**Kick-off: autonomous mobile disinfection robot**

Our crews disinfect clinics, classrooms and offices after hours. Today someone in a mask pushes a fogger through every room. We want a robot that is led round once to learn a site, then drives the route by itself and fogs as it goes. We will build 20 a year for our own crews and repair them ourselves. Aim for a parts cost of about 4,000 dollars each.

**Work.** It spreads 1.5 litres an hour of 6% hydrogen peroxide as fine mist, to all sides, from about 1,200 mm above the floor, which is also its overall height. It carries 6 litres and runs 2 hours on a charge.

**Getting about.** Floors are smooth, with ramps up to 5%. It must do at least 0.2 m/s with a full load, turn on the spot in a 700 mm aisle, and park on 450 by 350 mm. It must find its way round furniture and people's legs, and stop before a stair edge.

**Handling.** Full, it weighs no more than 30 kg. Crews will grab it by whatever stands up, so its upper structure must take a 250 N lift. Someone will also lean on a mist outlet with 100 N. It must not fall over at 10 degrees of tilt, in any direction, full.

**Safety.** It needs a latching emergency stop to IEC 60947-5-5. From full speed on the level it stops within 50 mm, and neither motion nor mist returns without a deliberate start.

**Liquid.** Crews fill it through a funnel with a 15 mm spout, and empty it without tools by pushing on a hose, with up to 50 N. Mist settles on everything, and people spill. Neither may reach the electronics.

**Upkeep.** Fuses and boards must be reachable with the liquid system in place. It charges from our existing chargers, which have 5.5 by 2.1 mm plugs and give 2 A.

## Design

The brief asks for a tall machine on a small floor, with liquid inside. Most of my decisions come from those two facts.

**Standing up on 450 by 350**

I start with mass. My first estimate is 17 kg dry, or 23 kg full. Adding up the pieces gives nearer 19.5 and 25.5 kg, so I size everything for 250 N.

Turning on the spot wants two driven wheels on one axle. For the rest I weigh one castor against two. Two castors widen the stance, but a rigid base on four wheels rocks, and a drive wheel that loses its load loses grip and falsifies the distance count. Three points always load both drive wheels, so I take one castor and pay for it in tipping margin.

I then stretch the triangle as far as the plan allows: track 282 mm, axle 124 mm behind the mast, castor swivel 143 mm ahead of it. The body is 274 by 342 mm, with its front corners cut off so that the nose sweeps a radius of about 302 mm.

Weight goes low and near the axle. The chassis is 4 mm steel plate, the battery hatch is the same plate, and solid steel blocks hold the motors. The cabinet above is aluminium. I estimate the centre of mass at 300 mm up and, with the castor trailing, 69 mm inside the nearest tipping line when full. That gives atan(69/300) = 13 degrees. With the castor swung aside, as a turn on the spot leaves it, about 64 mm remain, and atan(64/300) = 12 degrees.

**Wheels**

Ramp and rolling drag need about 250 × (0.05 + 0.03) = 20 N. On 85 mm wheels that is 0.43 N m each. A 36 mm planetary gear motor at 150:1 gives 1.5 N m rated at 60 rpm, which is 0.27 m/s.

On the level each drive wheel carries up to about 78 N, with the castor swung forward. A gearbox of this size takes some 60 N sideways, so it can't carry the wheel. A 6805 bearing does, in a turned steel housing that reaches into the dished wheel. The bearing's middle lies 8 mm from the tyre's. A turned aluminium hub takes the torque through a D-bore. Each drive hangs on four screws and comes off from below.

There is no holding brake. Relay contacts short the motors when power goes, and a resistor pulls down the supply rail so that rolling motors can't keep the relay in. I estimate a 26 mm stop on the level.

**Where it looks from**

A lidar on top would scan at 1.2 m and miss chairs and shins. I leave a 25 mm slot between platform and cabinet, and the lidar scans through it 178 mm above the floor. Whatever crosses the slot blocks the view, so three posts of 20 mm profile carry the cabinet, not four. Eight leads and the overflow's downpipe cross in line with the rear post, and the drain tube crosses close beside it.

Four cliff sensors look down through the chassis. The front pair leads the castor's contact by 30 mm when the castor trails.

**Making mist from a falling level**

An ultrasonic atomizer makes 1.5 L/h, but works only 25 to 70 mm deep. Fixed to the bottom of a full tank, its discs would lie more than 200 mm down. So it hangs in a ring float, at about 65 mm. The float lifts with only about 1 N, so its guides, two rods and the overflow pipe, each stand 2 mm clear in case welding leaves them leaning.

The tank is 200 mm polypropylene pipe welded to flat plates. A moulded tank would fit the cabinet better, but 20 a year can't carry the mould within 4,000 dollars. For the same reason the curved pieces, fenders and nozzles among them, are printed in nylon powder, the covers are laser-cut and rolled, and the mast parts are turned or sawn from PVC. Polypropylene, PVC and silicone stand up to peroxide; I keep brass and carbon steel out of it. Nylon is less sure, so cap and nozzles need a soak test, and if they fail it, polypropylene and a joint without glue.

A 60 mm fan blows the mist up the mast and out of four nozzles on the diagonals, 27 degrees above level. A silicone flap on its inlet keeps fog out of the cabinet when it stops. At 0.5 mm thick the flap weighs about 6 Pa, against the fan's 40 Pa.

**Liquid above, electronics below**

Putting the tank at the bottom would steady the robot, but would lift the battery and leave no room for low boards. I keep the tank above and give leaks and spills a way to the floor:

- The overflow opens 40 mm above the full mark and runs down past the motors.
- A tray under the tank drains through a downpipe round the overflow.
- A sponge frame under the deck turns its edge into a gutter. This empties through two notches over the wheels, behind splash walls.
- The drain is one unbroken tube to a self-sealing coupling under the rear edge.

**Lifting and leaning**

The mast is 48 by 2 mm PVC pipe. The 250 N lift puts 250/289 = 0.9 MPa in it. A 100 N lean on a nozzle acts 146 mm off the axis and bends it to 14,600/3,190 = 4.6 MPa. The nozzle's root sees about 11 MPa.

The 3 mm aluminium top plate works hardest. It spans 306 mm between front and rear posts, and across its holes the lift gives about 19,100/163 = 117 MPa if lid and shell don't help. The alloy yields near 190.

**Building and opening it**

The chassis is built up first with castor, skids, boards and deck. Then come the frame, tray, tank, tank lid, hoses, top plate and rear panel. The shell and lid drop over as one hood, which the mast's foot clamps as it screws down. Drives and battery go in from below, and the skirt goes on last. Two screws from below free the front skirt, which lifts 20 mm and slides forward. Two more free a splash wall, for the rear boards and fuses.

**Against the brief**

- Height: met, 1,200 mm at the nozzle tips.
- Parking area: met without strip, 400 by 312 mm over emergency stop, fenders and a castor swung forward; the skids stand inside that. To be measured with the strip, since 48 mm of strip at each end makes 342 + 2 × 48 = 438 mm.
- Aisle: met without the contact strip, about 625 mm swept if the turn starts with the castor swung forward. To be tested with it: of the 350 - 302 = 48 mm past the nose, its give takes at least 26, which leaves 22 mm for its squeezed thickness and for steering.
- Speed and ramp: met by rating, 0.27 m/s and 0.43 of 1.5 N m.
- Mass: met by estimate, 25.5 kg full, or about 26 kg with the larger pack, before the strip; to be weighed.
- Mist: 1.5 L/h by the atomizer's rating; output and spread to be tested.
- Liquid: the tank has room for 6 L, since the overflow opens at 7 L, but the full alarm already sounds at 5.9 L. Its sensor must sit about 4 mm higher. About 1.3 L stays in the tank when the mist stops.
- Run time: missed for continuous fogging. The pack lasts 300 Wh / 150 W = 2 h, but mist ends at 20% charge, after 240/150 = 1.6 h. The pack must grow to at least 2 × 150/0.8 = 375 Wh, which adds about 0.5 kg. Draw, ageing and the room under the deck have to be checked before its size is fixed.
- Tilt: 12 degrees by estimate, with the castor swung aside; to be tested.
- Lift: 117 MPa in the top plate; to be tested.
- Lean: to be tested, since it also bends the top plate. It doesn't tip the robot: about 8.6 N m, against 12 N m holding even the dry robot down.
- Stop within 50 mm: to be tested. The emergency stop is a catalogue unit to the standard, and a self-holding relay needs a new start on the screen.
- Stair edge: to be tested going forward, where I estimate a 23 mm stop against the 30 mm lead, which is little to spare. Missed in reverse, since no sensor looks down behind the wheels. Missed too with the castor swung forward, whose contact then leads the front pair by 8 mm. That pair must look down further forward by 8 mm plus the longest stop measured and a reserve, so by more than 8 + 23 = 31 mm, and another pair more than a stop's length behind the wheels. The front pair's spot then lies more than 17 mm ahead of the nose, under the contact strip, and behind the left wheel drain and drive leave no room in the chassis. So the places of both pairs have to be worked out together with the strip.
- Finding its way: to be tested. The lidar and a front camera feed a bought computer, which learns the route and steers. Table tops lie above the scan plane, where the mast would strike them, and the camera isn't shown to see them in time. A distance sensor must cover the front up to 1,200 mm.
- Filling: met, an 18 mm throat for the 15 mm spout.
- Emptying: by a push-on coupling, without tools. Whether 50 N seats the hose, and coupling and hanger bear that push, has to be tested.
- Spills: drained by layout; to be tested with water.
- Mist on the electronics: missed, since room air reaches the boards through open vents. Boards and plugs must be coated or closed in, with their cooling worked out again.
- Access: met, four screws from below open the way to the boards and fuses of one side.
- Charging: the socket fits the plug and carries 3 A against 2 A. The chargers' voltage isn't given; I have to ask for it and match it to the 24 V pack.
- Cost: not costed. Sawn pipe, laser-cut sheet, printed nylon and catalogue boards serve it, but the parts list must be priced against the 4,000 dollars before release.

The weak spots are my own trades. On its three wheels alone, the full robot would fall over at about 14.5 N at the head, or at 14.5 × 64/69 = 13.4 N with the castor swung aside. So a fixed skid of HDPE rod stands on each side of the castor, 86 mm outside the tipping line that a trailing castor gives. It clears the floor by 8 mm, of which a 5% ramp taken slantwise uses up to 5. It lands at about 5 degrees of tilt, and drives and mist cut out before that, at 4.5. The centre of mass is then still 92 mm inside the line from wheel to skid, so the robot bears 14.5 × 92/69 = 19 N. Wider skids would gain little, since backward, over the wheels, it falls at 14.5 × 108/69 = 23 N. Push and ramps have to be tested. A firm shove will still topple it. That stays open until the crews say what push it must bear: much more than 19 N takes a larger footprint or ballast, since a lower tank hardly changes that force. There is no bumper, and the lidar sees nothing below its scan plane. Each front post hides about 18 degrees of view. A soft contact strip low round nose, tail and skids must drop the stop relay, and give by more than the stop takes. The skids clear the floor by 8 mm and the motor blocks by 13.5 mm, which keeps the robot on smooth floors.

Not yet in the model that follows, and all needed before release:

- contact strip
- front cliff sensors that look further forward, and a rear pair
- larger pack
- mist protection for boards and plugs
- distance sensor for table tops
- full sensor about 4 mm higher

design.py (build123d, millimetres) builds the pieces and their assembly, and ends with product, the parts list, where each made piece names the folder of its shop programs. Part 1 of 4:

FILE: design.py
"""Mobile disinfection robot: a two-wheel platform, a lidar slot, a cabinet with the mist tank, and a mast with four nozzles."""

import math

from build123d import *


UP = (Align.CENTER, Align.CENTER, Align.MIN)
DOWN = (Align.CENTER, Align.CENTER, Align.MAX)
SIDES = (1, -1)  # the robot's left (+x) and right; its front is -y, and the mast stands on the z axis
CLEAR = {2: 2.4, 2.5: 2.9, 3: 3.4, 4: 4.5, 5: 5.5, 6: 6.6, 8: 8.4}  # clearance holes
PITCH = {2: 0.4, 2.5: 0.45, 3: 0.5, 4: 0.7, 5: 0.8, 6: 1, 8: 1.25}
LEAD_IN = 0.5  # chamfer on bores and spigots

# Plan of skirt, cabinet and lid
HALF_W, FRONT, REAR = 137, -168, 174
NOSE_HALF, CHAMFER_ANGLE = 87, 30
SHOULDER_Y = FRONT + (HALF_W - NOSE_HALF) / math.tan(math.radians(CHAMFER_ANGLE))
NOSE_R, SHOULDER_R, REAR_R = 22, 80, 13.5
SKIN_T, SKIN_BEND_R = 1.5, 1.5
RELIEF_W, RELIEF_PAST = 1.5, 1.5  # slots beside each tab

# Heights
SKIRT_Z, SKIRT_H, SLOT_H = 68, 98, 25
CABINET_Z = SKIRT_Z + SKIRT_H + SLOT_H
SHELL_H, LID_T = 524, 3
LID_Z = CABINET_Z + SHELL_H
LID_TOP = LID_Z + LID_T

# Wheels and fenders
WHEEL_D, WHEEL_W, TRACK, AXLE_Y = 85, 22, 282, 124
AXLE_Z = WHEEL_D / 2
RIM_D, RIM_BORE, RIM_W, WEB_T, SPOKES = 70, 63, 20, 4, 6
FENDER_L, FENDER_H, FENDER_OUT, FENDER_T = 96, 70, 19, 2
FENDER_BOSS_D, FENDER_PILOT, FENDER_PILOT_DEEP = 8, 2.3, 11
FENDER_SCREWS = [(41 * math.cos(math.radians(a)), FENDER_H - FENDER_L / 2 + 41 * math.sin(math.radians(a))) for a in (40, 90, 140)]
SEAM_Y, SEAM_GAP = REAR - REAR_R, 0.5  # the skirt meets its back where the rear corners begin
ARCH_W, ARCH_H, ARCH_R = 2 * (SEAM_Y - AXLE_Y), 20, 2  # the skirt's opening behind each fender
FORK_Z, FORK_H, FORK_ROOT, FORK_JAW, FORK_IN, FORK_SLOT, FORK_PLAY = 9, 8, 5.5, 3.5, 4, 2, 0.2  # in each fender, round the opening's edges: they keep the seam flush

# Gear motor, 36 mm planetary: pilot 22, four M3 on 28, shaft 8 with a flat
GEAR_D, GEAR_L, CAN_D, CAN_L, ENCODER_D, ENCODER_L = 36, 43, 35.8, 50, 27, 14
MOTOR_BOSS_D, MOTOR_BOSS_H, MOTOR_PCD, MOTOR_TAP_DEEP = 22, 2.5, 28, 7
SHAFT_D, SHAFT_FLAT, SHAFT_L, FLAT_L = 8, 7, 24, 15
MOTOR_X = 123  # the gearbox's face
MOTOR_PLUG_X = MOTOR_X - GEAR_L - CAN_L - ENCODER_L / 2
MOTOR_PLUG_R = 16.5

# Wheel bearing 6805, its housing and the hub
BEARING_BORE, BEARING_D, BEARING_W = 25, 37, 7
HOUSING_D, HOUSING_WALL, HOUSING_RECESS_D, HOUSING_SHOULDER, HOUSING_PCD = 56, 4, 34.5, 6.5, 47
HOUSING_L = HOUSING_SHOULDER + BEARING_W
HOUSING_PILOT_D, HOUSING_SEAT_D = MOTOR_BOSS_D + 0.1, BEARING_D + 0.02  # H7: the outer ring slides in, and the cap shuts it in
BEARING_CAP_T, BEARING_CAP_BORE = 1.5, 33.5
JOURNAL_D, HUB_BORE = BEARING_BORE + 0.015, SHAFT_D + 0.03  # m5 for the inner ring
HUB_FLAT, HUB_ROUND_L = SHAFT_FLAT - SHAFT_D / 2 + 0.025, 4  # a D-bore carries the torque, and the set screw takes up its play
HUB_NECK_D, HUB_NECK_L, HUB_FLANGE_D, HUB_FLANGE_L, HUB_PILOT_D, WHEEL_PCD = 28, 2, 38, 7, 14, 32
HUB_FACE = BEARING_W + HUB_NECK_L + HUB_FLANGE_L
HUB_L = HUB_FACE + WEB_T
SET_SCREW_AT = HUB_FACE - HUB_FLANGE_L / 2
WHEEL_SEAT = HOUSING_SHOULDER + HUB_FACE  # from the gearbox's face

# Chassis and solid motor brackets, both of steel, which keeps the weight low and near the axle
CHASSIS_Z, CHASSIS_T, CHASSIS_INSET = 70, 4, 2
CHASSIS_TOP = CHASSIS_Z + CHASSIS_T
BRACKET_L, BRACKET_W, BRACKET_BORE, BRACKET_OVERHANG = 55, 58, GEAR_D + 0.4, 6
BRACKET_GRIP, BRACKET_SINK_D, BRACKET_RELIEF_DEEP = 35, 8, 2  # all its screws are sunk: DIN 974 for M4
BRACKET_TOP = CHASSIS_Z - AXLE_Z  # above the axle; each drive hangs under the chassis by four screws
BRACKET_SCREWS = [(back, y) for back in (13, 29) for y in (-24, 24)]  # behind the gearbox's face, and beside the axle
WELL_X, WELL_Y = MOTOR_X - BRACKET_OVERHANG, AXLE_Y - 38
MOTOR_GROMMET_HOLE, MOTOR_GROMMET_BORE = 18, 15

# Castor: plate 60 x 42 with four M6 on 48 x 28. It lies crosswise, so that the swivel stands right at the nose
CASTOR_Y, CASTOR_D, CASTOR_W, CASTOR_TRAIL = -143, 50, 20, 19
CASTOR_PLATE, CASTOR_PITCH, CASTOR_T, CASTOR_RACE_D, CASTOR_RACE_H, CASTOR_HUB, CASTOR_AXLE = (60, 42), (48, 28), 2, 40, 8, 25, 6
CASTOR_BOLTS = [(x * CASTOR_PITCH[0] / 2, CASTOR_Y + y * CASTOR_PITCH[1] / 2) for x in SIDES for y in SIDES]
CLINCH_BODY, CLINCH_HOLE, CLINCH_SHANK = {3: (6.3, 1.5), 4: (7.9, 2), 6: (11, 4)}, {3: 4.2, 4: 5.4, 6: 8.7}, 0.9  # self-clinching nuts: castor, skirt and shell are undone from outside

# Skids beside the castor: they land before the robot can fall over the line from castor to wheel
SKIDS, SKID_D, SKID_GAP, SKID_CHAMFER, SKID_TAP, SKID_DRILL = [(s * 90, -140) for s in SIDES], 18, 8, 3, 14, 18
SKID_L = CHASSIS_Z - SKID_GAP

# Deck and the skirt's tabs
DECK_T, DECK_INSET = 3, 3.5
DECK_TOP = SKIRT_Z + SKIRT_H - SKIN_T
DECK_Z = DECK_TOP - DECK_T
DECK_NOTCH_X, DECK_NOTCH_Y = 122, 55  # over the wheels: cooling air leaves here, and spills drain
DECK_SEAL_T, DECK_SEAL_W, DECK_SEAL_LAND = 3, 12, 5  # sponge under the deck's rim presses on the skirt, and makes the gap a gutter to the notches
DECK_SEAL_SQUEEZE, DECK_SEAL_GRIP = 1, 0.4  # against the skirt, a third of its free rim; and round the spacers
SKIRT_TAB_REACH, SKIRT_TAB_HOLE, PEG_HOLE = 16, 10.5, 7.8  # each tab drops over the head of a deck screw
SIDE_TAB_Y, SIDE_TAB_W, REAR_TAB_X, REAR_TAB_W = -13, 74, 72, 20
SPACERS = [(s * (HALF_W - SKIRT_TAB_HOLE), SIDE_TAB_Y) for s in SIDES] + [(s * REAR_TAB_X, REAR - SKIRT_TAB_HOLE) for s in SIDES]
SPACER_D, SPACER_L, SPACER_TAP, SPACER_DRILL = 10, DECK_Z - CHASSIS_TOP, 10, 13
TRUNK_Y, TRUNK_HOLE, TRUNK_BORE = 68, 28, 24  # the leads cross the slot in line with the rear post; an HDMI plug passes

# Lugs of angle inside the skirt and its back, screwed from under the chassis
LUG_S, LUG_T, LUG_W, LUG_NUT_AT, LUG_ALONG, REAR_LUG_X = 15, 2, 12, 8.5, 52, 88
LUGS = [Pos(s * NOSE_HALF, FRONT, CHASSIS_TOP) * Rot(0, 0, 90 + s * (90 - CHAMFER_ANGLE)) * Pos(SKIN_T, -s * LUG_ALONG) for s in SIDES]  # their x points inward
LUGS += [Pos(s * REAR_LUG_X, REAR - SKIN_T, CHASSIS_TOP) * Rot(0, 0, -90) for s in SIDES]
LUG_SCREWS = [tuple((lug * Pos(LUG_NUT_AT, 0)).position)[:2] for lug in LUGS]
SKIRT_LIFT = 20  # takes the fenders over the wheels; then the skirt slides off forward

# A splash wall makes each notch a shaft that is open to the floor and shut toward the boards
SPLASH_T, SPLASH_TOP_X, SPLASH_LOW_X, SPLASH_CHEEK_X, SPLASH_PLAY = 2, 114, 129, 132, 0.5  # to the middle of the wall; the cheek shuts the shaft in front
SPLASH_FRONT, SPLASH_REAR, SPLASH_SLOPE_Z, SPLASH_EAVE = DECK_NOTCH_Y - 7, 169, 122, 7
SPLASH_Z, SPLASH_TOP, SPLASH_ARCH_R = CHASSIS_Z + 1, DECK_Z - DECK_SEAL_T + 1, WHEEL_D / 2 + 3.5
SPLASH_VENTS, SPLASH_VENT_PITCH, SPLASH_VENT, SPLASH_VENT_Z = 4, 28, (24, 12), 147
SPLASH_SCREWS, SPLASH_FOOT_W, SPLASH_FOOT_H = [(121, 62), (107, 163)], 10, 7.5

# Cliff sensors look down through the chassis, at the nose and ahead of each wheel. The first lead a trailing castor by more than a stop from full speed takes
CLIFFS = [(s * x, y) for x, y in ((56.5, -154), (126, -50)) for s in SIDES]
CLIFF_HEAD, CLIFF_PLAY, CLIFF_W, CLIFF_L, CLIFF_SCREW_AT = (8, 14), 0.4, 10, 24, 12

# Lidar and its bracket
LIDAR_Y, LIDAR_Z, LIDAR_BASE, LIDAR_BASE_H, LIDAR_HEAD_D, LIDAR_HEAD_H, LIDAR_PITCH = -105, 138.5, 55.5, 28, 48, 20, 42
LIDAR_WINDOW = 57
LIDAR_SEAL_S, LIDAR_SEAL_BORE, LIDAR_SEAL_T = 66, 53, 3  # sponge shuts the window, which lies over the computer
CRADLE_T, CRADLE_R, CRADLE_HALF, CRADLE_FOOT, CRADLE_W = 2, 2, 36, 18, 56
CRADLE_H = DECK_Z - LIDAR_Z + CRADLE_T
CRADLE_SCREWS = [(x * (CRADLE_HALF + 11), y * 18) for x in SIDES for y in SIDES]
LIDAR_SCREWS = [(x * LIDAR_PITCH / 2, y * LIDAR_PITCH / 2) for x in SIDES for y in SIDES]

# Battery
BATTERY_W, BATTERY_L, BATTERY_H, BATTERY_Y = 104, 140, 62, 11  # once let down, the pack slides out under the skirt
PAD_W, PAD_L, PAD_T, PAD_SQUEEZE = 40, 120, 10, 3.2  # foam on the hatch presses the pack up into its straps
BATTERY_Z, BATTERY_PLAY = CHASSIS_Z + PAD_T - PAD_SQUEEZE, 0.8
POCKET_W, POCKET_L, POCKET_H, MINI_FIT_H = 26, 34, 34, 13  # in its upper right edge: socket and plug, Mini-Fit Jr with eight ways, stay inside the pack's outline
STRAP_T, STRAP_R, STRAP_W, STRAP_FOOT = 3, 3, 20, 16.5
STRAP_HALF, STRAP_H = BATTERY_W / 2 + BATTERY_PLAY + STRAP_T, BATTERY_Z + BATTERY_H + STRAP_T - CHASSIS_TOP
STRAP_APART, STRAP_SCREW_X = 88, STRAP_HALF + 11.5
STRAP_YS = (BATTERY_Y + STRAP_APART / 2, BATTERY_Y - STRAP_APART / 2)
STRAP_TONGUE, STRAP_HOOK = (BATTERY_L - STRAP_APART) / 2 + BATTERY_PLAY + STRAP_T, 16
BAND_X, BAND_W, BAND_T = 32, 20, 1.5  # a hook-and-loop band holds the pack when the hatch is off, and lets it down
WAY_W, WAY_L = BATTERY_W + 4, BATTERY_L + 4
HATCH_T, HATCH_W, HATCH_L = CHASSIS_T, 138, 148
HATCH_SCREWS = [(x * 61, BATTERY_Y + y * 58) for x in SIDES for y in SIDES]

# Boards
STANDOFF_L, PCB_T = 10, 1.6
BOARD_Z = CHASSIS_TOP + STANDOFF_L
BOARD_TOP = BOARD_Z + PCB_T
BOARD_W, BOARD_L, BOARD_TAIL, BOARD_R = 64, 76, 16, 3  # the tail reaches on behind the rear screws
BOARD_HOLES = [(x * (BOARD_W / 2 - 4), y * (BOARD_L / 2 - 4)) for x in SIDES for y in SIDES]
DRIVE_BOARD_AT, POWER_BOARD_AT = (94, 41), (-94, 41)
DRIVE_PLUGS = {"12 V": (0, 31), "left motor": (-14, 12), "right motor": (14, 12), "control": (0, -31)}
POWER_PLUGS = {
    "battery": (4, -30), "drives": (-8, 16.5), "step-up": (23, -9), "computer": (-20.5, -25), "switch": (-12, -5), "panel": (25, -18), "tank": (-18, 49), "control": (-28, -3),
    "sense": (-28, 19), "stop": (-4, 49.5),
}
POWER_PLUG_H, XH_PLUG_H = 10, 7
JETSON_AT, JETSON_W, JETSON_L, JETSON_STANDOFF_L = (0, -123), 100, 80, 12
JETSON_TOP = CHASSIS_TOP + JETSON_STANDOFF_L + PCB_T
JETSON_HOLES = [(x * 43, y) for x in SIDES for y in (-36, 22)]  # Jetson Nano: four holes for M2.5 on 86 x 58
JETSON_STANDOFFS = [(JETSON_AT[0] + x, JETSON_AT[1] + y) for x, y in JETSON_HOLES]
JETSON_PORTS = {"5 V": (-42, 9, 11), "HDMI": (-24, 17, 18), "USB 1": (-3, 14, 16), "USB 2": (14, 14, 16), "LAN": (33, 16, 14)}  # x, width, height
ANTENNAS, ANTENNA_D, ANTENNA_L, ANTENNA_STUD_L = [(s * 59, -74) for s in SIDES], 12, 30, 10  # they hang under the chassis, outside the metal
MEGA_ATS, MEGA_W, MEGA_L = ((-91, -52), (91, -52)), 53.3, 101.6
MEGA_HOLES = [(24.1, -36.8), (-24.1, -35.5), (24.1, 45.7), (-24.1, 39.4)]  # Arduino Mega 2560
MEGA_USB_X, MEGA_HEADER_H = -11.5, 8.5
IMU_AT, SHIFTER_AT, MODULE_HOLES, MODULE_SOCKET_X, MODULE_SOCKET_H = (-62, -123), (-84, -123), [(0, -9), (0, 9)], 7, 6
STEP_UP_AT, STEP_UP_L, STEP_UP_W, STEP_UP_H = (-66, AXLE_Y), 65, 47, 22
STEP_UP_HOLES, STEP_UP_TERMINAL_X, STEP_UP_TERMINAL_H = [(x * 29, y * 14.5) for x in SIDES for y in SIDES], 27, 10
STANDOFFS = [
    (x + u, y + v)
    for (x, y), holes in ((DRIVE_BOARD_AT, BOARD_HOLES), (POWER_BOARD_AT, BOARD_HOLES), (STEP_UP_AT, STEP_UP_HOLES), (MEGA_ATS[0], MEGA_HOLES), (MEGA_ATS[1], MEGA_HOLES), (IMU_AT, MODULE_HOLES), (SHIFTER_AT, MODULE_HOLES))
    for u, v in holes
]
CHASSIS_M4 = (
    [(s * (MOTOR_X - back), AXLE_Y + y) for s in SIDES for back, y in BRACKET_SCREWS]
    + [(s * STRAP_SCREW_X, y) for y in STRAP_YS for s in SIDES]
    + HATCH_SCREWS
)
BRACKET_RELIEFS = [(MOTOR_X + STEP_UP_AT[0] + x, y) for x, y in STEP_UP_HOLES if x < 0]  # under two of the converter's standoffs

# Push switch, a toggle M12 x 1 under the chassis's rear edge: it parts one lead of each motor, so that the robot can be wheeled away
TOGGLE_AT, TOGGLE_D, TOGGLE_BUSH, TOGGLE_PIVOT, TOGGLE_CASE, TOGGLE_NUT = (-35, 159), 12, 12, 7.8, (29, 19, 20), (14, 2.5)
TOGGLE_BALL, TOGGLE_REACH, TOGGLE_TIP, TOGGLE_TILT, TOGGLE_KEYWAY = 8.6, 18.7, 6, 13, (1.9, 0.9)
TOGGLE_TABS, TOGGLE_TAB_L = [(x, y) for y in (-5.25, 5.25) for x in (0, -9.5)], 8

# Frame of 20 x 20 profile, slot 5
PROFILE, PROFILE_R, SLOT_W, LIP, SLOT_DEEP, SLOT_INSIDE, WEB, CORE_D, END_TAP = 20, 1.5, 5.2, 1.8, 6.3, 11, 1.5, 4.2, 16
POST_X, FRONT_POST_Y, REAR_POST_Y = 73, -152, 154
POSTS = [(POST_X, FRONT_POST_Y), (-POST_X, FRONT_POST_Y), (0, REAR_POST_Y)]
POST_WAY = PROFILE + 0.5
POST_TOP = 700
POST_L = POST_TOP - CHASSIS_TOP
FLOOR_T, FLOOR_R = 2, 2
RAIL_Z = CABINET_Z + FLOOR_T + PROFILE / 2
CROSS_RAIL_Y, CROSS_RAIL_L = REAR_POST_Y - PROFILE, 2 * POST_X + PROFILE
SIDE_RAIL_Y = FRONT_POST_Y + PROFILE / 2
SIDE_RAIL_L = CROSS_RAIL_Y - PROFILE / 2 - SIDE_RAIL_Y

# Cabinet floor and top plate
FLOOR_PLAY, TOE_L, TOE_ANGLE = 0.5, 10, 20  # the three flanges that the hood slides over stand clear of it, and their tops lean in
FLOOR_FACE = SKIN_T + FLOOR_PLAY
FLOOR_INSET = FLOOR_FACE + FLOOR_T + FLOOR_R
FLOOR_SIDE_Y, FLOOR_SIDE_W, FLOOR_SIDE_H = 51.5, 213, 33
FLOOR_REAR_W, FLOOR_FRONT_W, FLOOR_END_H = 230, 110, 24
FLOOR_SCREWS = [(s * POST_X, y) for s in SIDES for y in (-115, 90)]
VENT_L, VENT_W, VENTS = 80, 6, [(s * x, -5) for s in SIDES for x in (100, 112)]  # the mist fan's air comes in here, under the drip tray
WASHER_T = 1  # keeps the floor's screws off the bottom of the slot
TOP_T, TOP_R, TOP_HALF, TOP_FLANGE_H = 3, 4, 100, 23
TOP_FRONT, TOP_CORNER_R, TOP_NOTCH_W, TOP_NOTCH_L = FRONT + 6, 10, 60, 24  # the camera passes through the notch
TOP_NOSE_HALF, TOP_NOSE_L = 84, 30

# Shell, rear panel and lid
SHELL_TAB_REACH, SHELL_STUD_IN = 20, 12
SHELL_SIDE_TAB_Y, SHELL_SIDE_TAB_W, SHELL_FRONT_TAB_W = 50, 206, 130
LID_STUDS = [(s * (HALF_W - SHELL_STUD_IN), y) for s in SIDES for y in (-40, 140)] + [(s * 45, FRONT + SHELL_STUD_IN) for s in SIDES]
STUD_L, STUD_FLANGE_D, STUD_FLANGE_H, STUD_HOLE = 8, 4.5, 0.8, 6  # ISO 13918 PT, M3
SIDE_SCREW_Y, SIDE_SCREW_ZS, SIDE_SCREW_HOLE = 152, (199.5, 216), 4.2
CAMERA_Z, CAMERA_HOLE, CAMERA_PITCH = 652, 13, 22
CAMERA_SCREWS = [(x * CAMERA_PITCH / 2, z * CAMERA_PITCH / 2) for x in SIDES for z in SIDES]
SWITCH_Y, SWITCH_Z, SWITCH_CUT = 127, 244, (19.2, 13)  # rocker switch 21 x 15 in the right side
SWITCH_HOLE = [size + 0.2 for size in SWITCH_CUT]  # room for the powder
SWITCH_TAB_PITCH, SWITCH_DEEP = 7, 20
PANEL_HALF = HALF_W - REAR_R - FLOOR_PLAY - 0.4  # the side screws draw the shell's free ends in to the flanges
LOW_STUDS, HIGH_STUDS = [(s * 100, 207) for s in SIDES], [(s * 92, 687) for s in SIDES]
SCREEN_Z, SCREEN_W, SCREEN_H = 621, 155, 99
SCREEN_SCREWS = [(x * 73, z * 53) for x in SIDES for z in SIDES]
GAUGE_Z, GAUGE_W, GAUGE_H, GAUGE_SCREWS = 549, 42, 12, [(s * 26.5, 0) for s in SIDES]
JACK_X, JACK_Z, JACK_HOLE = -113, 277, 8.2
FILLER_X, FILLER_HOLE, PLUG_HEAD_D, PLUG_HEAD_H = 70, 24, 25, 2

# Emergency stop beside the screen: IEC 60947-5-5, hole 22.3, head 40
STOP_X, STOP_Z, STOP_D, STOP_HOLE = -103, 640, 22, 22.5  # with room for the powder
STOP_COLLAR, STOP_COLLAR_H, STOP_THREAD_L, STOP_NUT, STOP_NUT_H = 29.5, 11, 13, 29, 6
STOP_HEAD, STOP_HEAD_H, STOP_STEM, STOP_RISE, STOP_TRAVEL = 40, 19, 18, 39, 5
STOP_BLOCK_W, STOP_BLOCK_L, STOP_DEEP, STOP_WIRE_AT = 10, 38, 47, 39

# Clips and in-line plugs for the upright leads, and the camera's coupler in the hood
CLIP_RISE, CLIP_ZS = 4.5, (330, 520)
HDMI_X, TOUCH_X = 45, 60
COUPLER_Z, COUPLER_L = 262, 35
ATOMIZER_PLUG_Z, TANK_PLUG_Z, PANEL_PLUG_Z, PANEL_PLUG_X, STOP_LEAD_X = 570, 410, 250, -80, -96

# Tank of polypropylene pipe and plate
TANK_Y, TANK_D, TANK_WALL, TANK_H, PLATE_T = 21, 200, 5, 322, 8
WELD_SEAT, WELD_PLAY = 2, 0.2  # what is welded to a plate stands in a seat, which is cut to the pipe as measured
LEG_L, LEGS = 35, [(x * POST_X, y * 96) for x in SIDES for y in SIDES]  # about the tank's axis
TANK_BOTTOM_W, TANK_BOTTOM_L, TANK_BOTTOM_R = 212, 214, 25
RAIL_TOP = RAIL_Z + PROFILE / 2
TANK_Z = RAIL_TOP + LEG_L
TANK_FLOOR = TANK_Z + PLATE_T
FLANGE_D, FLANGE_T, FLANGE_PCD, FLANGE_SCREWS, INSERT_D, INSERT_L = 232, 10, 216, 8, 5, 8
FLANGE_Z = TANK_FLOOR - WELD_SEAT + TANK_H - FLANGE_T
GASKET_BORE, GASKET_W, GASKET_T, GASKET_PLAY = TANK_D - 2 * TANK_WALL, 7, 3, 0.5  # its groove is as deep as a weld seat, so the lid closes hard with the sponge squeezed by a third
TANK_LID_Z = FLANGE_Z + FLANGE_T
TANK_LID_TOP = TANK_LID_Z + PLATE_T
LID_SCREWS = [(FLANGE_PCD / 2 * math.cos(a), FLANGE_PCD / 2 * math.sin(a)) for a in (2 * math.pi * (k + 0.5) / FLANGE_SCREWS for k in range(FLANGE_SCREWS))]
LEVEL_AT, DRAIN_AT, GLAND_AT, FAN_AT, OVERFLOW_AT = (-53, 62), (28, 76), (-58, -15), (0, 55), (0, 81)  # about the tank's axis
PORT_D, PORT_PITCH = 12, 1.5
RISER_D, RISER_WALL, INLET_D, INLET_WALL, RISER_L = 50, 3, 25, 2.5, 45  # riser and inlet pipe are equally long
DUCT_D, DUCT_WALL, DUCT_L = 63, 3, 35
BAFFLE_T, BAFFLE_R, BAFFLE_HALF, BAFFLE_H, BAFFLE_L = 3, 6, 36, 30, 60
FAN_S, FAN_T, FAN_PITCH, FAN_BORE, FAN_HUB, FAN_BLADES = 60, 25, 50, 57, 31, 7
FAN_SCREWS = [(x * FAN_PITCH / 2, y * FAN_PITCH / 2) for x in SIDES for y in SIDES]
ATOMIZER_D, ATOMIZER_H, ATOMIZER_LEAD = 96, 32, (-38, 0)
LEVEL_STOP, LEVEL_FLOAT_H, LEVEL_RISE = 40, 18, 6  # it opens with 25 of liquid over the discs

# Non-return valve on the fan's inlet: 0.06 mbar lift the flap off its ports, and its weight lays it back. About the fan's axis
VALVE_X, VALVE_L, VALVE_W, VALVE_R, VALVE_H, VALVE_WALL = 25, 120, 68, 6, 26, 3
VALVE_SEAT_T, VALVE_LUG_D, VALVE_LUG_H = 6, 10, 3.5
VALVE_SCREWS = [(VALVE_X + x * 44, y * (VALVE_W / 2 + 4.5)) for x in SIDES for y in SIDES]
VALVE_PORT_X, VALVE_PORT, VALVE_PORTS, VALVE_PORT_PITCH = 54, (38, 14), 3, 18
FLAP_T, FLAP_SQUEEZE, FLAP_W, FLAP_TIP, FLAP_LIFT = 0.5, 0.1, 56, 32, 20
FLAP_ROOT = VALVE_X + VALVE_L / 2 - VALVE_WALL

# Above the tank's floor: the full sensor at 5.9 L, the overflow's mouth at 7 L, clear of the 30 mm wave of a hard stop, and 12 higher the air duct's
FULL_LEVEL, OVERFLOW_LEVEL = 235, 275
SENSOR_D, SENSOR_H, SENSOR_ANGLE, TIE_W, TIE_T = 28, 17, 150, 7.6, 1.5
OVERFLOW_D, OVERFLOW_WALL, OVERFLOW_Z = 20, 2, 38  # its duckbill ends below the motors
OVERFLOW_L = TANK_FLOOR + OVERFLOW_LEVEL - OVERFLOW_Z
DUCKBILL_WALL, DUCKBILL_SLEEVE, DUCKBILL_L = 1.5, 12, 18  # the fan's 0.4 mbar leaves it shut

# The float, between the overflow pipe and two springy rods
FLOAT_D, FLOAT_BORE, FLOAT_RING_Z, FLOAT_RING_H, FLOAT_T = 156, 102, 63, 44, 3  # afloat, the discs lie 65 under the surface
ROD_D, ROD_L, ROD_PLAY = 8, 300, 2  # the float lifts with only 1 N, so it stays free between guides that lean from welding
FLOAT_Y = OVERFLOW_AT[1] - OVERFLOW_D / 2 - ROD_PLAY - FLOAT_D / 2  # from the tank's axis
RODS = [((FLOAT_D / 2 + ROD_PLAY + ROD_D / 2) * math.cos(a), FLOAT_Y + (FLOAT_D / 2 + ROD_PLAY + ROD_D / 2) * math.sin(a)) for a in map(math.radians, (210, 330))]
FLOAT_RISE = TANK_LID_Z + WELD_SEAT - DUCT_L - TANK_FLOOR - FLOAT_RING_Z - FLOAT_RING_H

# Drip tray under the tank. Its downpipe stands round the overflow pipe, and leads past electronics, motors and encoders to the floor
TRAY_S, TRAY_R, TRAY_T, TRAY_LIFT, TRAY_FALL, TRAY_RIM = 242, 60, 2, 10, 6, 9  # the leads run between it and the rails
SUMP_AT, SUMP_W, SUMP_L, SUMP_R = (12, 80), 64, 40, 16  # about the tank's axis
TRAY_LEG_HOLE, TRAY_PLAY, TRAY_SOCKET_L = 12.5, 0.4, 12
DOWNPIPE_AT, DOWNPIPE_D, DOWNPIPE_WALL, DOWNPIPE_HOLE, DOWNPIPE_Z = (OVERFLOW_AT[0], TANK_Y + OVERFLOW_AT[1]), 28, 1.5, 29, 22
DOWNPIPE_L = RAIL_TOP + TRAY_LIFT - DOWNPIPE_Z

# Drain: one length of tube from the tank, through the tray, to a coupling under the chassis's rear edge, with no joint in the electronics bay
TUBE_AT, TUBE_D, TUBE_WALL, TUBE_BEND_R, TUBE_BEND_ZS, TUBE_GRIP = (DRAIN_AT[0], TANK_Y + DRAIN_AT[1]), 8, 1.25, 40, (127, 109), 14
TUBE_HOLE, TUBE_GROMMET_D, TUBE_GROMMET_LIP, FITTING_L = 12, 16, 2, 18
COUPLING_AT, COUPLING_THREAD, COUPLING_SHANK = (DRAIN_AT[0], 157), 16, 16
HANGER_T, HANGER_R, HANGER_W, HANGER_H, HANGER_WEB, HANGER_REACH = 2, 2, 26, 26, 17, 34  # the coupling's bracket, about its axis
HANGER_HOLE, HANGER_SCREWS = COUPLING_THREAD + 0.5, [(27.5, s * 6.5) for s in SIDES]
COUPLING_Z = CHASSIS_Z - HANGER_H
CHASSIS_M4 += [(COUPLING_AT[0] + x, COUPLING_AT[1] + y) for x, y in HANGER_SCREWS]
CHASSIS_M3 = STANDOFFS + [(x, y + CLIFF_SCREW_AT) for x, y in CLIFFS]

# Silicone hoses join the tank to stub and filler neck, and take up what welding and stacking leave
HOSE_WALL, HOSE_L, HOSE_OVERLAP, TAIL_L = 4, 100, 25, 33
HOSE_Z = TANK_LID_Z + RISER_L - HOSE_OVERLAP
HOSE_CLIP_W, HOSE_CLIP_T, HOSE_CLIP_IN, HOSE_SQUEEZE = 9, 0.7, 12, 0.6

# Filler neck: it floats on the top plate until its spigot has found the lid's hole, and a sponge washer seals it to the lid
STUB_Z = POST_TOP + TOP_T
NECK_D, NECK_FLOAT, NECK_SPIGOT_D, NECK_BORE, NECK_THROAT, NECK_SEAT = 36, 2, FILLER_HOLE - 0.6, 20, 18, 12
FILLER_WASHER_T, FILLER_WASHER_SQUEEZE = 3, 1
NECK_H = LID_TOP - STUB_Z
NECK_SHOULDER = LID_Z - FILLER_WASHER_T + FILLER_WASHER_SQUEEZE - STUB_Z
PLUG_D, NAIL_GAP = NECK_BORE - 0.2, 1  # the plug stands on the neck's seat, and a nail goes under its head
PLUG_L = NECK_SEAT + NAIL_GAP
PLUG_CORD, PLUG_GROOVE_AT, PLUG_GROOVE_W, PLUG_GROOVE_DEEP = 1.5, 3, 2.1, 1.3  # a soft O-ring, squeezed by 13%: about 8 N draw the plug

# Outlet stub
MAST_THREAD, MAST_PITCH = 64, 2
CORD, GROOVE_W, GROOVE_DEEP = 2, 2.8, 1.65  # its O-ring is squeezed by 17%
STUB_FLANGE_D, STUB_FLANGE_H, STUB_PCD = 90, LID_Z - STUB_Z, 78
STUB_SPIGOT_D, STUB_SPIGOT_L, STUB_THREAD_L, STUB_RELIEF_D, STUB_RELIEF_L = 62, 4, 18, 61, 4
STUB_BORE, STUB_LAND = RISER_D - 2 * RISER_WALL, 2.5  # the land centres the lid
STUB_THREAD_FROM = STUB_FLANGE_H + STUB_LAND + STUB_RELIEF_L
SEAL_BORE = RISER_D + 2 * CORD  # the stub's nose seals in the mast's foot
NOSE_D, NOSE_L, NOSE_GROOVE_AT = SEAL_BORE - 0.3, 12, 7
STUB_SHOULDER = STUB_FLANGE_H + STUB_THREAD_L

# Mast
MAST_D, MAST_WALL, SOCKET_D, SOCKET_BORE = 48, 2, 52, 48.2
MAST_BORE = MAST_D - 2 * MAST_WALL
FOOT_D, FOOT_H, FOOT_STRAIGHT, FOOT_SHOULDER, FOOT_DOME_R = 76, 65, 14, 32, 22
FOOT_THREAD_L, FOOT_RELIEF_L, FOOT_RELIEF_D, FOOT_SEAL_TOP, FOOT_THROAT, FOOT_STOP = 16, 4, 65, 28, 31, 40
COLLAR_Z, COLLAR_L, COLLAR_SOCKET = 1027, 29, 13
MAST_Z = LID_TOP + FOOT_STOP
MAST_L = COLLAR_Z + COLLAR_SOCKET - MAST_Z
HEAD_Z, HEAD_D, HEAD_CONE, HEAD_H = COLLAR_Z + COLLAR_L, 73, 13, 56
HEAD_BORE, HEAD_THROAT = 66, 42
CAP_Z, CAP_D, CAP_H, CAP_CROWN, CAP_WALL = HEAD_Z + HEAD_H, 70, 44, 3, 3.5
CAP_SPIGOT_D, CAP_SPIGOT_L = HEAD_BORE - 0.4, 12
NOZZLES, NOZZLE_RISE, NOZZLE_FROM = 4, 27, 4  # their axes meet 4 above the cap's rim
NOZZLE_ROOT, NOZZLE_MOUTH, NOZZLE_WALL = (38, 15), (35, 11.5), 1.5
NOZZLE_ROOT_WALL = 2.5
NOZZLE_SEAT, SLEEVE_END, NOZZLE_TIP = 45, 58, 174  # along the nozzle's axis
SLEEVE, SLEEVE_PLAY, SLEEVE_BLEND = (41, 18), 0.4, 3


# Shared shapes


def plan(inset=0):
    """The outline of the body, set in all round."""
    with BuildSketch() as outline:
        Polygon((HALF_W, REAR), (-HALF_W, REAR), (-HALF_W, SHOULDER_Y), (-NOSE_HALF, FRONT), (NOSE_HALF, FRONT), (HALF_W, SHOULDER_Y), align=None)
        for y, radius in ((REAR, REAR_R), (SHOULDER_Y, SHOULDER_R), (FRONT, NOSE_R)):
            fillet([v for v in outline.vertices() if abs(v.Y - y) < 0.01], radius)
        if inset:
            offset(amount=-inset)
    return outline.sketch


def flange(corner, leg, back, width, reach, t, r):
    """A right-angle bend and its leg. corner: where the outer faces would meet; leg: the way the flange points; back: the way its sheet lies."""
    with BuildPart() as bent:
        with BuildSketch(Plane(corner, leg, Vector(leg).cross(Vector(back)))):
            with Locations((r + t, r + t)):
                Circle(r + t)
                Circle(r, mode=Mode.SUBTRACT)
            Rectangle(r + t, r + t, align=Align.MIN, mode=Mode.INTERSECT)
            with Locations((r + t, 0)):
                Rectangle(reach - r - t, t, align=Align.MIN)
        extrude(amount=width / 2, both=True)
    return bent.part


def tab_notch(width):
    """What a top edge gives up for a tab: the bend's height, and a relief at each end."""
    with BuildSketch() as notch:
        Rectangle(width, 2 * (SKIN_T + SKIN_BEND_R))
        with GridLocations(width + RELIEF_W, 0, 2, 1):
            SlotOverall(2 * (SKIN_T + SKIN_BEND_R + RELIEF_PAST), RELIEF_W, rotation=90)
    return notch.sketch


def fold_tabs(tabs, top, reach):
    """Folds tabs in from the top edge of the wall being built: (x, y, inward, width) each."""
    for x, y, inward, width in tabs:
        wall = Plane((x, y, top), Vector(0, 0, 1).cross(Vector(inward)), inward)
        extrude(wall * tab_notch(width), amount=2 * SKIN_T, both=True, mode=Mode.SUBTRACT)
        add(flange((x, y, top), inward, (0, 0, -1), width, reach, SKIN_T, SKIN_BEND_R))


def strip(points, t, r):
    """The section of a bent strip, from the corners of its middle line."""
    with BuildSketch() as section:
        with BuildLine():
            FilletPolyline(*points, radius=r + t / 2)
        trace(line_width=t)
    return section.sketch


def toed_flange(corner, back, width, high):
    """An upright flange of the cabinet's floor, with its top bent in as a lead-in."""
    middle, lean = FLOOR_T / 2, math.radians(TOE_ANGLE)
    with BuildPart() as bent:
        section = strip([(middle, 2 * FLOOR_T + FLOOR_R), (middle, middle), (high, middle), (high + TOE_L * math.cos(lean), middle + TOE_L * math.sin(lean))], FLOOR_T, FLOOR_R)
        extrude(Plane(corner, (0, 0, 1), Vector(0, 0, 1).cross(Vector(back))) * section, amount=width / 2, both=True)
    return bent.part


def drill(points, d, depth=None, on=Plane.XY):
    """Holes in the piece being built: through, or from the plane against its normal."""
    with Locations(on), Locations(*points):
        if depth:
            Cylinder(d / 2, depth, align=DOWN, mode=Mode.SUBTRACT)
        else:
            Hole(d / 2)


def circle_of(pcd, count=4, start=45):
    return [(pcd / 2 * math.cos(math.radians(start + 360 * k / count)), pcd / 2 * math.sin(math.radians(start + 360 * k / count))) for k in range(count)]


def rims(part, *where):
    """The round edges about z, each given by (diameter, height)."""
    return [e for e in part.edges().filter_by(GeomType.CIRCLE) for d, z in where if abs(2 * e.radius - d) < 0.005 and (e.arc_center - Vector(0, 0, z)).length < 0.005]


def make_pipe(d, wall, length):
    with BuildPart() as pipe:
        with BuildSketch():
            Circle(d / 2)
            Circle(d / 2 - wall, mode=Mode.SUBTRACT)
        extrude(amount=length)
    return pipe.part


# Platform


def make_chassis():
    with BuildPart() as chassis:
        with BuildSketch() as blank:
            add(plan(CHASSIS_INSET))
            for s in SIDES:  # wheel wells, and the foot of each splash wall's shaft
                with Locations((s * (WELL_X + 50), WELL_Y + 75)):
                    RectangleRounded(100, 150, 4, mode=Mode.SUBTRACT)
                with Locations((s * (SPLASH_LOW_X - SPLASH_T / 2 - SPLASH_PLAY + 50), SPLASH_FRONT - 2 + 75)):
                    RectangleRounded(100, 150, 2, mode=Mode.SUBTRACT)
            corners = [(WELL_X, REAR - CHASSIS_INSET), (SPLASH_LOW_X - SPLASH_T / 2 - SPLASH_PLAY, WELL_Y), (HALF_W - CHASSIS_INSET, SPLASH_FRONT - 2)]
            fillet([v for v in blank.vertices() if any(math.dist((abs(v.X), v.Y), corner) < 0.01 for corner in corners)], 3)
            with Locations((0, BATTERY_Y)):
                RectangleRounded(WAY_W, WAY_L, 3, mode=Mode.SUBTRACT)
            with Locations(*CLIFFS):
                RectangleRounded(*[size + CLIFF_PLAY for size in CLIFF_HEAD], 2, mode=Mode.SUBTRACT)
            with Locations(TOGGLE_AT):
                Circle(TOGGLE_D / 2 + 0.15, mode=Mode.SUBTRACT)
                with Locations((TOGGLE_D / 2 - TOGGLE_KEYWAY[1] + 0.15, 0)):  # a key keeps the switch from turning
                    Rectangle(2, TOGGLE_KEYWAY[0] - 0.3, align=(Align.MIN, Align.CENTER))
        extrude(amount=CHASSIS_T)
        drill(JETSON_STANDOFFS, 2.5)
        drill(CHASSIS_M3, 3)
        drill(CHASSIS_M4, 4)
        drill([(s * x, y) for s in SIDES for x, y in SPLASH_SCREWS], CLEAR[3])
        drill(SPACERS + LUG_SCREWS, CLEAR[4])
        drill(POSTS + SKIDS, CLEAR[5])
        drill(CASTOR_BOLTS, CLINCH_HOLE[6])
        drill([(s * MOTOR_PLUG_X, AXLE_Y) for s in SIDES], MOTOR_GROMMET_HOLE)
        drill(ANTENNAS, CLEAR[8])
        drill([DOWNPIPE_AT], DOWNPIPE_HOLE)
        drill([COUPLING_AT], TUBE_HOLE)
    return chassis.part

def make_motor_bracket():
    """A block round the gearbox: about the axle, with its outer face on x = 0."""
    with BuildPart() as bracket:
        with BuildSketch(Plane.YZ):
            Circle(BRACKET_W / 2)
            Rectangle(BRACKET_W, BRACKET_W, align=(Align.CENTER, Align.MIN), mode=Mode.SUBTRACT)
            Rectangle(BRACKET_W, BRACKET_TOP, align=(Align.CENTER, Align.MIN))
            Circle(BRACKET_BORE / 2, mode=Mode.SUBTRACT)
        extrude(amount=-BRACKET_L)
        chamfer(bracket.edges().filter_by(lambda e: e.is_closed), LEAD_IN)
        drill(circle_of(HOUSING_PCD), CLEAR[4], on=Plane.YZ)
        drill(circle_of(HOUSING_PCD), BRACKET_SINK_D, BRACKET_L - BRACKET_GRIP, Plane.YZ.offset(-BRACKET_GRIP))
        with BuildSketch(Plane.XY.offset(BRACKET_TOP - BRACKET_GRIP)):  # the upright screws' seats, open to the sides
            for back, y in BRACKET_SCREWS:
                SlotCenterPoint((-back, math.copysign(BRACKET_W / 2, y)), (-back, y), BRACKET_SINK_D)
        extrude(amount=-BRACKET_W / 2, mode=Mode.SUBTRACT)
        drill([(-back, y) for back, y in BRACKET_SCREWS], CLEAR[4])
        drill([(-back, y) for back, y in BRACKET_RELIEFS], CLEAR[4], BRACKET_RELIEF_DEEP, Plane.XY.offset(BRACKET_TOP))
    return bracket.part


def make_bearing_housing():
    with BuildPart() as housing:
        Cylinder(HOUSING_D / 2, HOUSING_L, align=UP)
        top = Plane.XY.offset(HOUSING_L)
        drill([(0, 0)], HOUSING_PILOT_D)
        drill([(0, 0)], HOUSING_RECESS_D, HOUSING_L - HOUSING_WALL, top)
        drill([(0, 0)], HOUSING_SEAT_D, BEARING_W, top)
        chamfer(rims(housing, (HOUSING_D, 0), (HOUSING_D, HOUSING_L), (HOUSING_SEAT_D, HOUSING_L), (HOUSING_PILOT_D, 0)), LEAD_IN)
        drill(circle_of(MOTOR_PCD), CLEAR[3])
        drill(circle_of(HOUSING_PCD), 4)
    return housing.part


def make_bearing_cap():
    with BuildPart() as cap:
        Cylinder(HOUSING_D / 2, BEARING_CAP_T, align=UP)
        drill([(0, 0)], BEARING_CAP_BORE)
        drill(circle_of(HOUSING_PCD), CLEAR[4])
    return cap.part


def make_wheel_hub():
    with BuildPart() as hub:
        for d, z, length in ((JOURNAL_D, 0, BEARING_W), (HUB_NECK_D, BEARING_W, HUB_NECK_L), (HUB_FLANGE_D, HUB_FACE - HUB_FLANGE_L, HUB_FLANGE_L), (HUB_PILOT_D, HUB_FACE, WEB_T)):
            with Locations((0, 0, z)):
                Cylinder(d / 2, length, align=UP)
        with BuildSketch():
            Circle(HUB_BORE / 2)
            with Locations((HUB_FLAT, 0)):
                Rectangle(HUB_BORE, HUB_BORE, align=(Align.MIN, Align.CENTER), mode=Mode.SUBTRACT)
        extrude(amount=HUB_L, mode=Mode.SUBTRACT)
        drill([(0, 0)], HUB_BORE, HUB_ROUND_L, Plane.XY.reverse())
        chamfer(rims(hub, (JOURNAL_D, 0), (HUB_BORE, 0), (HUB_PILOT_D, HUB_L)), LEAD_IN)
        drill(circle_of(WHEEL_PCD), 3)
        drill([(0, SET_SCREW_AT)], 4, HUB_FLANGE_D / 2, Plane.YZ.offset(HUB_FLANGE_D / 2))
    return hub.part


def make_deck_spacer():
    with BuildPart() as spacer:
        Cylinder(SPACER_D / 2, SPACER_L, align=UP)
        chamfer(spacer.edges().filter_by(GeomType.CIRCLE), LEAD_IN)
        for end in (Plane.XY.offset(SPACER_L), Plane.XY.reverse()):
            drill([(0, 0)], 4, SPACER_TAP, end)
            drill([(0, 0)], 4 - PITCH[4], SPACER_DRILL, end)
    return spacer.part


def make_skid():
    """z = 0 is its foot."""
    with BuildPart() as skid:
        Cylinder(SKID_D / 2, SKID_L, align=UP)
        chamfer(rims(skid, (SKID_D, 0)), SKID_CHAMFER)
        top = Plane.XY.offset(SKID_L)
        drill([(0, 0)], 5, SKID_TAP, top)
        drill([(0, 0)], 5 - PITCH[5], SKID_DRILL, top)
    return skid.part


def deck_outline(inset):
    with BuildSketch() as outline:
        add(plan(inset))
        with Locations(*[(s * (DECK_NOTCH_X + 50), DECK_NOTCH_Y + 100) for s in SIDES]):
            RectangleRounded(100, 200, 5, mode=Mode.SUBTRACT)
    return outline.sketch


def make_deck():
    with BuildPart() as deck:
        with BuildSketch():
            add(deck_outline(DECK_INSET))
            add(post_ways(), mode=Mode.SUBTRACT)
            with Locations((0, LIDAR_Y)):
                RectangleRounded(LIDAR_WINDOW, LIDAR_WINDOW, 3, mode=Mode.SUBTRACT)
        extrude(amount=DECK_T)
        drill([(0, TRUNK_Y)], TRUNK_HOLE)
        drill([DOWNPIPE_AT], DOWNPIPE_HOLE)
        drill([TUBE_AT], TUBE_HOLE)
        drill(SPACERS, CLEAR[4])
        drill([(x, LIDAR_Y + y) for x, y in CRADLE_SCREWS], 3)
    return deck.part


def make_deck_seal():
    """One frame; it also closes round the spacers and posts, and reaches into the posts' slots."""
    outline = deck_outline(SKIN_T - DECK_SEAL_SQUEEZE)
    with BuildPart() as seal:
        with BuildSketch():
            add(outline)
            add(Face(outline.wire().offset_2d(-DECK_SEAL_W)), mode=Mode.SUBTRACT)
            with Locations(*POSTS):
                RectangleRounded(PROFILE + 2 * DECK_SEAL_LAND, PROFILE + 2 * DECK_SEAL_LAND, DECK_SEAL_LAND)
                add(Face(profile().face().outer_wire()), mode=Mode.SUBTRACT)
            with Locations(*SPACERS):
                Circle(SPACER_D / 2 + DECK_SEAL_LAND)
                Circle((SPACER_D - DECK_SEAL_GRIP) / 2, mode=Mode.SUBTRACT)
            add(outline, mode=Mode.INTERSECT)
        extrude(amount=DECK_SEAL_T)
    return seal.part


def make_left_splash_wall():
    """As it stands in the robot. Its vents lie back under the deck, behind an eave."""
    knee = SPLASH_SLOPE_Z + SPLASH_LOW_X - SPLASH_TOP_X
    run = [(SPLASH_TOP_X, SPLASH_TOP), (SPLASH_TOP_X, knee), (SPLASH_LOW_X, SPLASH_SLOPE_Z), (SPLASH_LOW_X, SPLASH_Z)]
    front = Plane.XZ.offset(-SPLASH_FRONT)
    with BuildPart() as wall:
        with BuildSketch(front):
            add(strip(run, SPLASH_T, SPLASH_T))
            with Locations(run[0]):
                Polygon((0, 0), (0, -1.5 * SPLASH_T), (SPLASH_EAVE, -SPLASH_EAVE - 1.5 * SPLASH_T), (SPLASH_EAVE, -SPLASH_EAVE), align=None)
        extrude(amount=SPLASH_FRONT - SPLASH_REAR)
        with BuildSketch(front):
            Polygon(*run, (SPLASH_CHEEK_X, SPLASH_Z), (SPLASH_CHEEK_X, SPLASH_TOP), align=None)
        extrude(amount=-SPLASH_T)
        with BuildSketch(Plane.YZ.offset(SPLASH_TOP_X)), Locations(((SPLASH_FRONT + SPLASH_REAR) / 2, SPLASH_VENT_Z)), GridLocations(SPLASH_VENT_PITCH, 0, SPLASH_VENTS, 1):
            RectangleRounded(*SPLASH_VENT, 3)
        extrude(amount=SPLASH_T / 2, both=True, mode=Mode.SUBTRACT)
        with BuildSketch(Plane.XY.offset(CHASSIS_TOP)):  # feet
            for x, y in SPLASH_SCREWS:
                with Locations((x, y)):
                    Circle(SPLASH_FOOT_W / 2)
                    Rectangle(SPLASH_LOW_X - x, SPLASH_FOOT_W, align=(Align.MIN, Align.CENTER))
                    Circle(2, mode=Mode.SUBTRACT)  # for an insert M3
        extrude(amount=SPLASH_FOOT_H)
        with BuildSketch(Plane.YZ), Locations((AXLE_Y, AXLE_Z)):
            Circle(SPLASH_ARCH_R)
        extrude(amount=HALF_W, mode=Mode.SUBTRACT)
    return wall.part


def make_right_splash_wall():
    with BuildPart() as wall:
        mirror(make_left_splash_wall(), about=Plane.YZ)
    return wall.part


def make_drain_hanger():
    low, high = HANGER_T / 2, HANGER_H - HANGER_T / 2
    with BuildPart() as hanger:
        section = strip([(-HANGER_W / 2, low), (HANGER_WEB, low), (HANGER_WEB, high), (HANGER_REACH, high)], HANGER_T, HANGER_R)
        extrude(Plane.XZ * section, amount=HANGER_W / 2, both=True)
        drill([(0, 0)], HANGER_HOLE)
        drill(HANGER_SCREWS, CLEAR[4])
    return hanger.part


def make_lidar_seal():
    with BuildPart() as seal:
        with BuildSketch():
            RectangleRounded(LIDAR_SEAL_S, LIDAR_SEAL_S, 8)
            RectangleRounded(LIDAR_SEAL_BORE, LIDAR_SEAL_BORE, 4, mode=Mode.SUBTRACT)
        extrude(amount=LIDAR_SEAL_T)
    return seal.part


def post_ways():
    """A square hole for the rear post, and a notch for each front one."""
    with BuildSketch() as ways:
        with Locations(POSTS[2]):
            Rectangle(POST_WAY, POST_WAY)
        with Locations(*[(x, y - POST_WAY / 2) for x, y in POSTS[:2]]):
            Rectangle(POST_WAY, 2 * POST_WAY)
    return ways.sketch


def make_lidar_bracket():
    low, high, leg = CRADLE_T / 2, CRADLE_H - CRADLE_T / 2, CRADLE_HALF - CRADLE_T / 2
    with BuildPart() as bracket:
        section = strip([(-CRADLE_HALF - CRADLE_FOOT, high), (-leg, high), (-leg, low), (leg, low), (leg, high), (CRADLE_HALF + CRADLE_FOOT, high)], CRADLE_T, CRADLE_R)
        extrude(Plane.XZ * section, amount=CRADLE_W / 2, both=True)
        drill(LIDAR_SCREWS + CRADLE_SCREWS, CLEAR[3])
    return bracket.part


def make_battery_strap():
    low, high, leg = STRAP_T / 2, STRAP_H - STRAP_T / 2, STRAP_HALF - STRAP_T / 2
    with BuildPart() as strap:
        section = strip([(-STRAP_HALF - STRAP_FOOT, low), (-leg, low), (-leg, high), (leg, high), (leg, low), (STRAP_HALF + STRAP_FOOT, low)], STRAP_T, STRAP_R)
        extrude(Plane.XZ * section, amount=STRAP_W / 2, both=True)
        with BuildSketch(Plane.XY.offset(STRAP_H)):  # a tongue hooks over the battery's end
            Rectangle(STRAP_W, STRAP_TONGUE - STRAP_T - STRAP_R, align=(Align.CENTER, Align.MIN))
        extrude(amount=-STRAP_T)
        add(flange((0, STRAP_TONGUE, STRAP_H), (0, 0, -1), (0, -1, 0), STRAP_W, STRAP_HOOK, STRAP_T, STRAP_R))
        drill([(s * STRAP_SCREW_X, 0) for s in SIDES], CLEAR[4])
    return strap.part


def make_battery_pad():
    with BuildPart() as pad:
        with BuildSketch():
            RectangleRounded(PAD_W, PAD_L, 5)
        extrude(amount=PAD_T)
    return pad.part


def make_battery_hatch():
    with BuildPart() as hatch:
        with BuildSketch():
            with Locations((0, BATTERY_Y)):
                RectangleRounded(HATCH_W, HATCH_L, 8)
            with Locations(*[(s * HATCH_W / 2, y) for s in SIDES for y in STRAP_YS]):  # notches clear the straps' screws
                SlotCenterToCenter(HATCH_W - 2 * STRAP_SCREW_X, 8, mode=Mode.SUBTRACT)
        extrude(amount=HATCH_T)
        drill(HATCH_SCREWS, CLEAR[4])
    return hatch.part


def make_board():
    with BuildPart() as board:
        with BuildSketch(), Locations((0, BOARD_TAIL / 2)):
            RectangleRounded(BOARD_W, BOARD_L + BOARD_TAIL, BOARD_R)
        extrude(amount=PCB_T)
        drill(BOARD_HOLES, 3.2)
    return board.part


def make_drive_board():
    return make_board()


def make_power_board():
    return make_board()


SKIRT_TABS = [(s * HALF_W, SIDE_TAB_Y, (-s, 0, 0), SIDE_TAB_W) for s in SIDES]
BACK_TABS = [(s * REAR_TAB_X, REAR, (0, -1, 0), REAR_TAB_W) for s in SIDES]
SHELL_TABS = [(s * HALF_W, SHELL_SIDE_TAB_Y, (-s, 0, 0), SHELL_SIDE_TAB_W) for s in SIDES] + [(0, FRONT, (0, 1, 0), SHELL_FRONT_TAB_W)]


def make_skirt():
    """Front, chamfers and sides in one strip: the cover of the electronics bay."""
    with BuildPart() as skirt:
        extrude(plan() - plan(SKIN_T), amount=SKIRT_H)
        split(bisect_by=Plane.XZ.offset(SEAM_GAP - SEAM_Y), keep=Keep.TOP)
        with BuildSketch(Plane.YZ), Locations((SEAM_Y, 0)):
            RectangleRounded(2 * ARCH_W, 2 * ARCH_H, ARCH_R)
        extrude(amount=HALF_W + 1, both=True, mode=Mode.SUBTRACT)
        drill([(AXLE_Y + y, z) for y, z in FENDER_SCREWS], CLEAR[3], on=Plane.YZ)
        fold_tabs(SKIRT_TABS, SKIRT_H, SKIRT_TAB_REACH)
        drill(SPACERS[:2], PEG_HOLE)
    return skirt.part


def make_skirt_back():
    with BuildPart() as back:
        extrude(plan() - plan(SKIN_T), amount=SKIRT_H)
        split(bisect_by=Plane.XZ.offset(-SEAM_Y), keep=Keep.BOTTOM)
        fold_tabs(BACK_TABS, SKIRT_H, SKIRT_TAB_REACH)
        drill(SPACERS[2:], PEG_HOLE)
    return back.part


def make_skirt_lug():
    """x = 0 lies on the skirt, and z = 0 on the chassis."""
    with BuildPart() as lug:
        with BuildSketch(Plane.XZ):
            Rectangle(LUG_S, LUG_T, align=Align.MIN)
            Rectangle(LUG_T, LUG_S, align=Align.MIN)
        extrude(amount=LUG_W / 2, both=True)
        drill([(LUG_NUT_AT, 0)], CLINCH_HOLE[4])
    return lug.part


def make_fender():
    """Its rim lies on z = 0 and its lower edge on y = 0."""
    spring = FENDER_H - FENDER_L / 2
    with BuildPart() as fender:
        for wall, mode in ((0, Mode.ADD), (FENDER_T, Mode.SUBTRACT)):
            with BuildSketch():
                with BuildLine():
                    half = FENDER_L / 2 - wall
                    Polyline((-half, spring), (-half, 0), (half, 0), (half, spring))
                    ThreePointArc((half, spring), (0, spring + half), (-half, spring))
                make_face()
            extrude(amount=FENDER_OUT - wall, mode=mode)
        chamfer(fender.faces().sort_by(Axis.Z)[-1].edges().filter_by(lambda e: e.center().Y > 1), 0.5)
        with BuildSketch():  # bosses, each ribbed to the arch
            for x, y in FENDER_SCREWS:
                with Locations(Location((x, y), math.degrees(math.atan2(y - spring, x)))):
                    Circle(FENDER_BOSS_D / 2)
                    Rectangle(FENDER_BOSS_D / 2 + FENDER_T, FENDER_T, align=(Align.MIN, Align.CENTER))
        extrude(amount=FENDER_OUT - FENDER_T)
        with BuildSketch(Plane.XZ.offset(-FORK_Z)):  # forks
            with Locations((ARCH_W / 2, 0)):
                wall, jaw = (FENDER_L - ARCH_W - FENDER_T) / 2, FORK_PLAY - FORK_SLOT - LEAD_IN
                Polygon(
                    (-FORK_ROOT, -FORK_IN), (FORK_JAW, -FORK_IN), (FORK_JAW, jaw - LEAD_IN), (-LEAD_IN, jaw + LEAD_IN), (-LEAD_IN, FORK_PLAY), (wall, FORK_PLAY),
                    (wall, FENDER_OUT - FENDER_T), (-FORK_ROOT, FENDER_OUT - FENDER_T), align=None,
                )
            mirror(about=Plane.YZ)
        extrude(amount=-FORK_H)
        drill(FENDER_SCREWS, FENDER_PILOT, FENDER_PILOT_DEEP, Plane(Plane.XY.origin, (1, 0, 0), (0, 0, 1)).offset(FENDER_PILOT_DEEP))
    return fender.part


# Frame and cabinet


def profile():
    """20 x 20 profile with four slots and a core for M5."""
    face, floor, web = PROFILE / 2, PROFILE / 2 - SLOT_DEEP, WEB / math.sqrt(2)
    half = [(SLOT_W / 2, face), (SLOT_W / 2, face - LIP), (SLOT_INSIDE / 2, face - LIP), (SLOT_INSIDE / 2, SLOT_INSIDE / 2 + web), (floor - web, floor)]
    with BuildSketch() as section:
        RectangleRounded(PROFILE, PROFILE, PROFILE_R)
        with PolarLocations(0, 4):
            Polygon(*[(-x, y) for x, y in half], *half[::-1], align=None, mode=Mode.SUBTRACT)
        Circle(CORE_D / 2, mode=Mode.SUBTRACT)
    return section.sketch


def make_post():
    with BuildPart() as post:
        extrude(profile(), amount=POST_L)
        for end in (Plane.XY.offset(POST_L), Plane.XY.reverse()):
            drill([(0, 0)], 5, END_TAP, end)
        drill([(0, RAIL_Z - CHASSIS_TOP)], CLEAR[5], on=Plane.XZ)
    return post.part


def make_side_rail():
    with BuildPart() as rail:
        extrude(profile(), amount=SIDE_RAIL_L)
        for end in (Plane.XY.offset(SIDE_RAIL_L), Plane.XY.reverse()):
            drill([(0, 0)], 5, END_TAP, end)
    return rail.part


def make_cross_rail():
    with BuildPart() as rail:
        extrude(profile(), amount=CROSS_RAIL_L / 2, both=True)
        drill([(0, s * POST_X) for s in SIDES], CLEAR[5], on=Plane.XZ)
    return rail.part


def cabinet_floor_blank():
    with BuildSketch() as blank:
        add(plan(FLOOR_INSET))
        with Locations((0, REAR - FLOOR_INSET)):  # the rear flange lies on its panel
            Rectangle(FLOOR_REAR_W, 2 * FLOOR_PLAY)
        add(post_ways(), mode=Mode.SUBTRACT)
        with Locations(*VENTS):
            SlotOverall(VENT_L, VENT_W, rotation=90, mode=Mode.SUBTRACT)
        for d, points in ((TRUNK_HOLE, [(0, TRUNK_Y)]), (DOWNPIPE_HOLE, [DOWNPIPE_AT]), (TUBE_HOLE, [TUBE_AT]), (CLEAR[5], FLOOR_SCREWS)):
            with Locations(*points):
                Circle(d / 2, mode=Mode.SUBTRACT)
    return blank.sketch
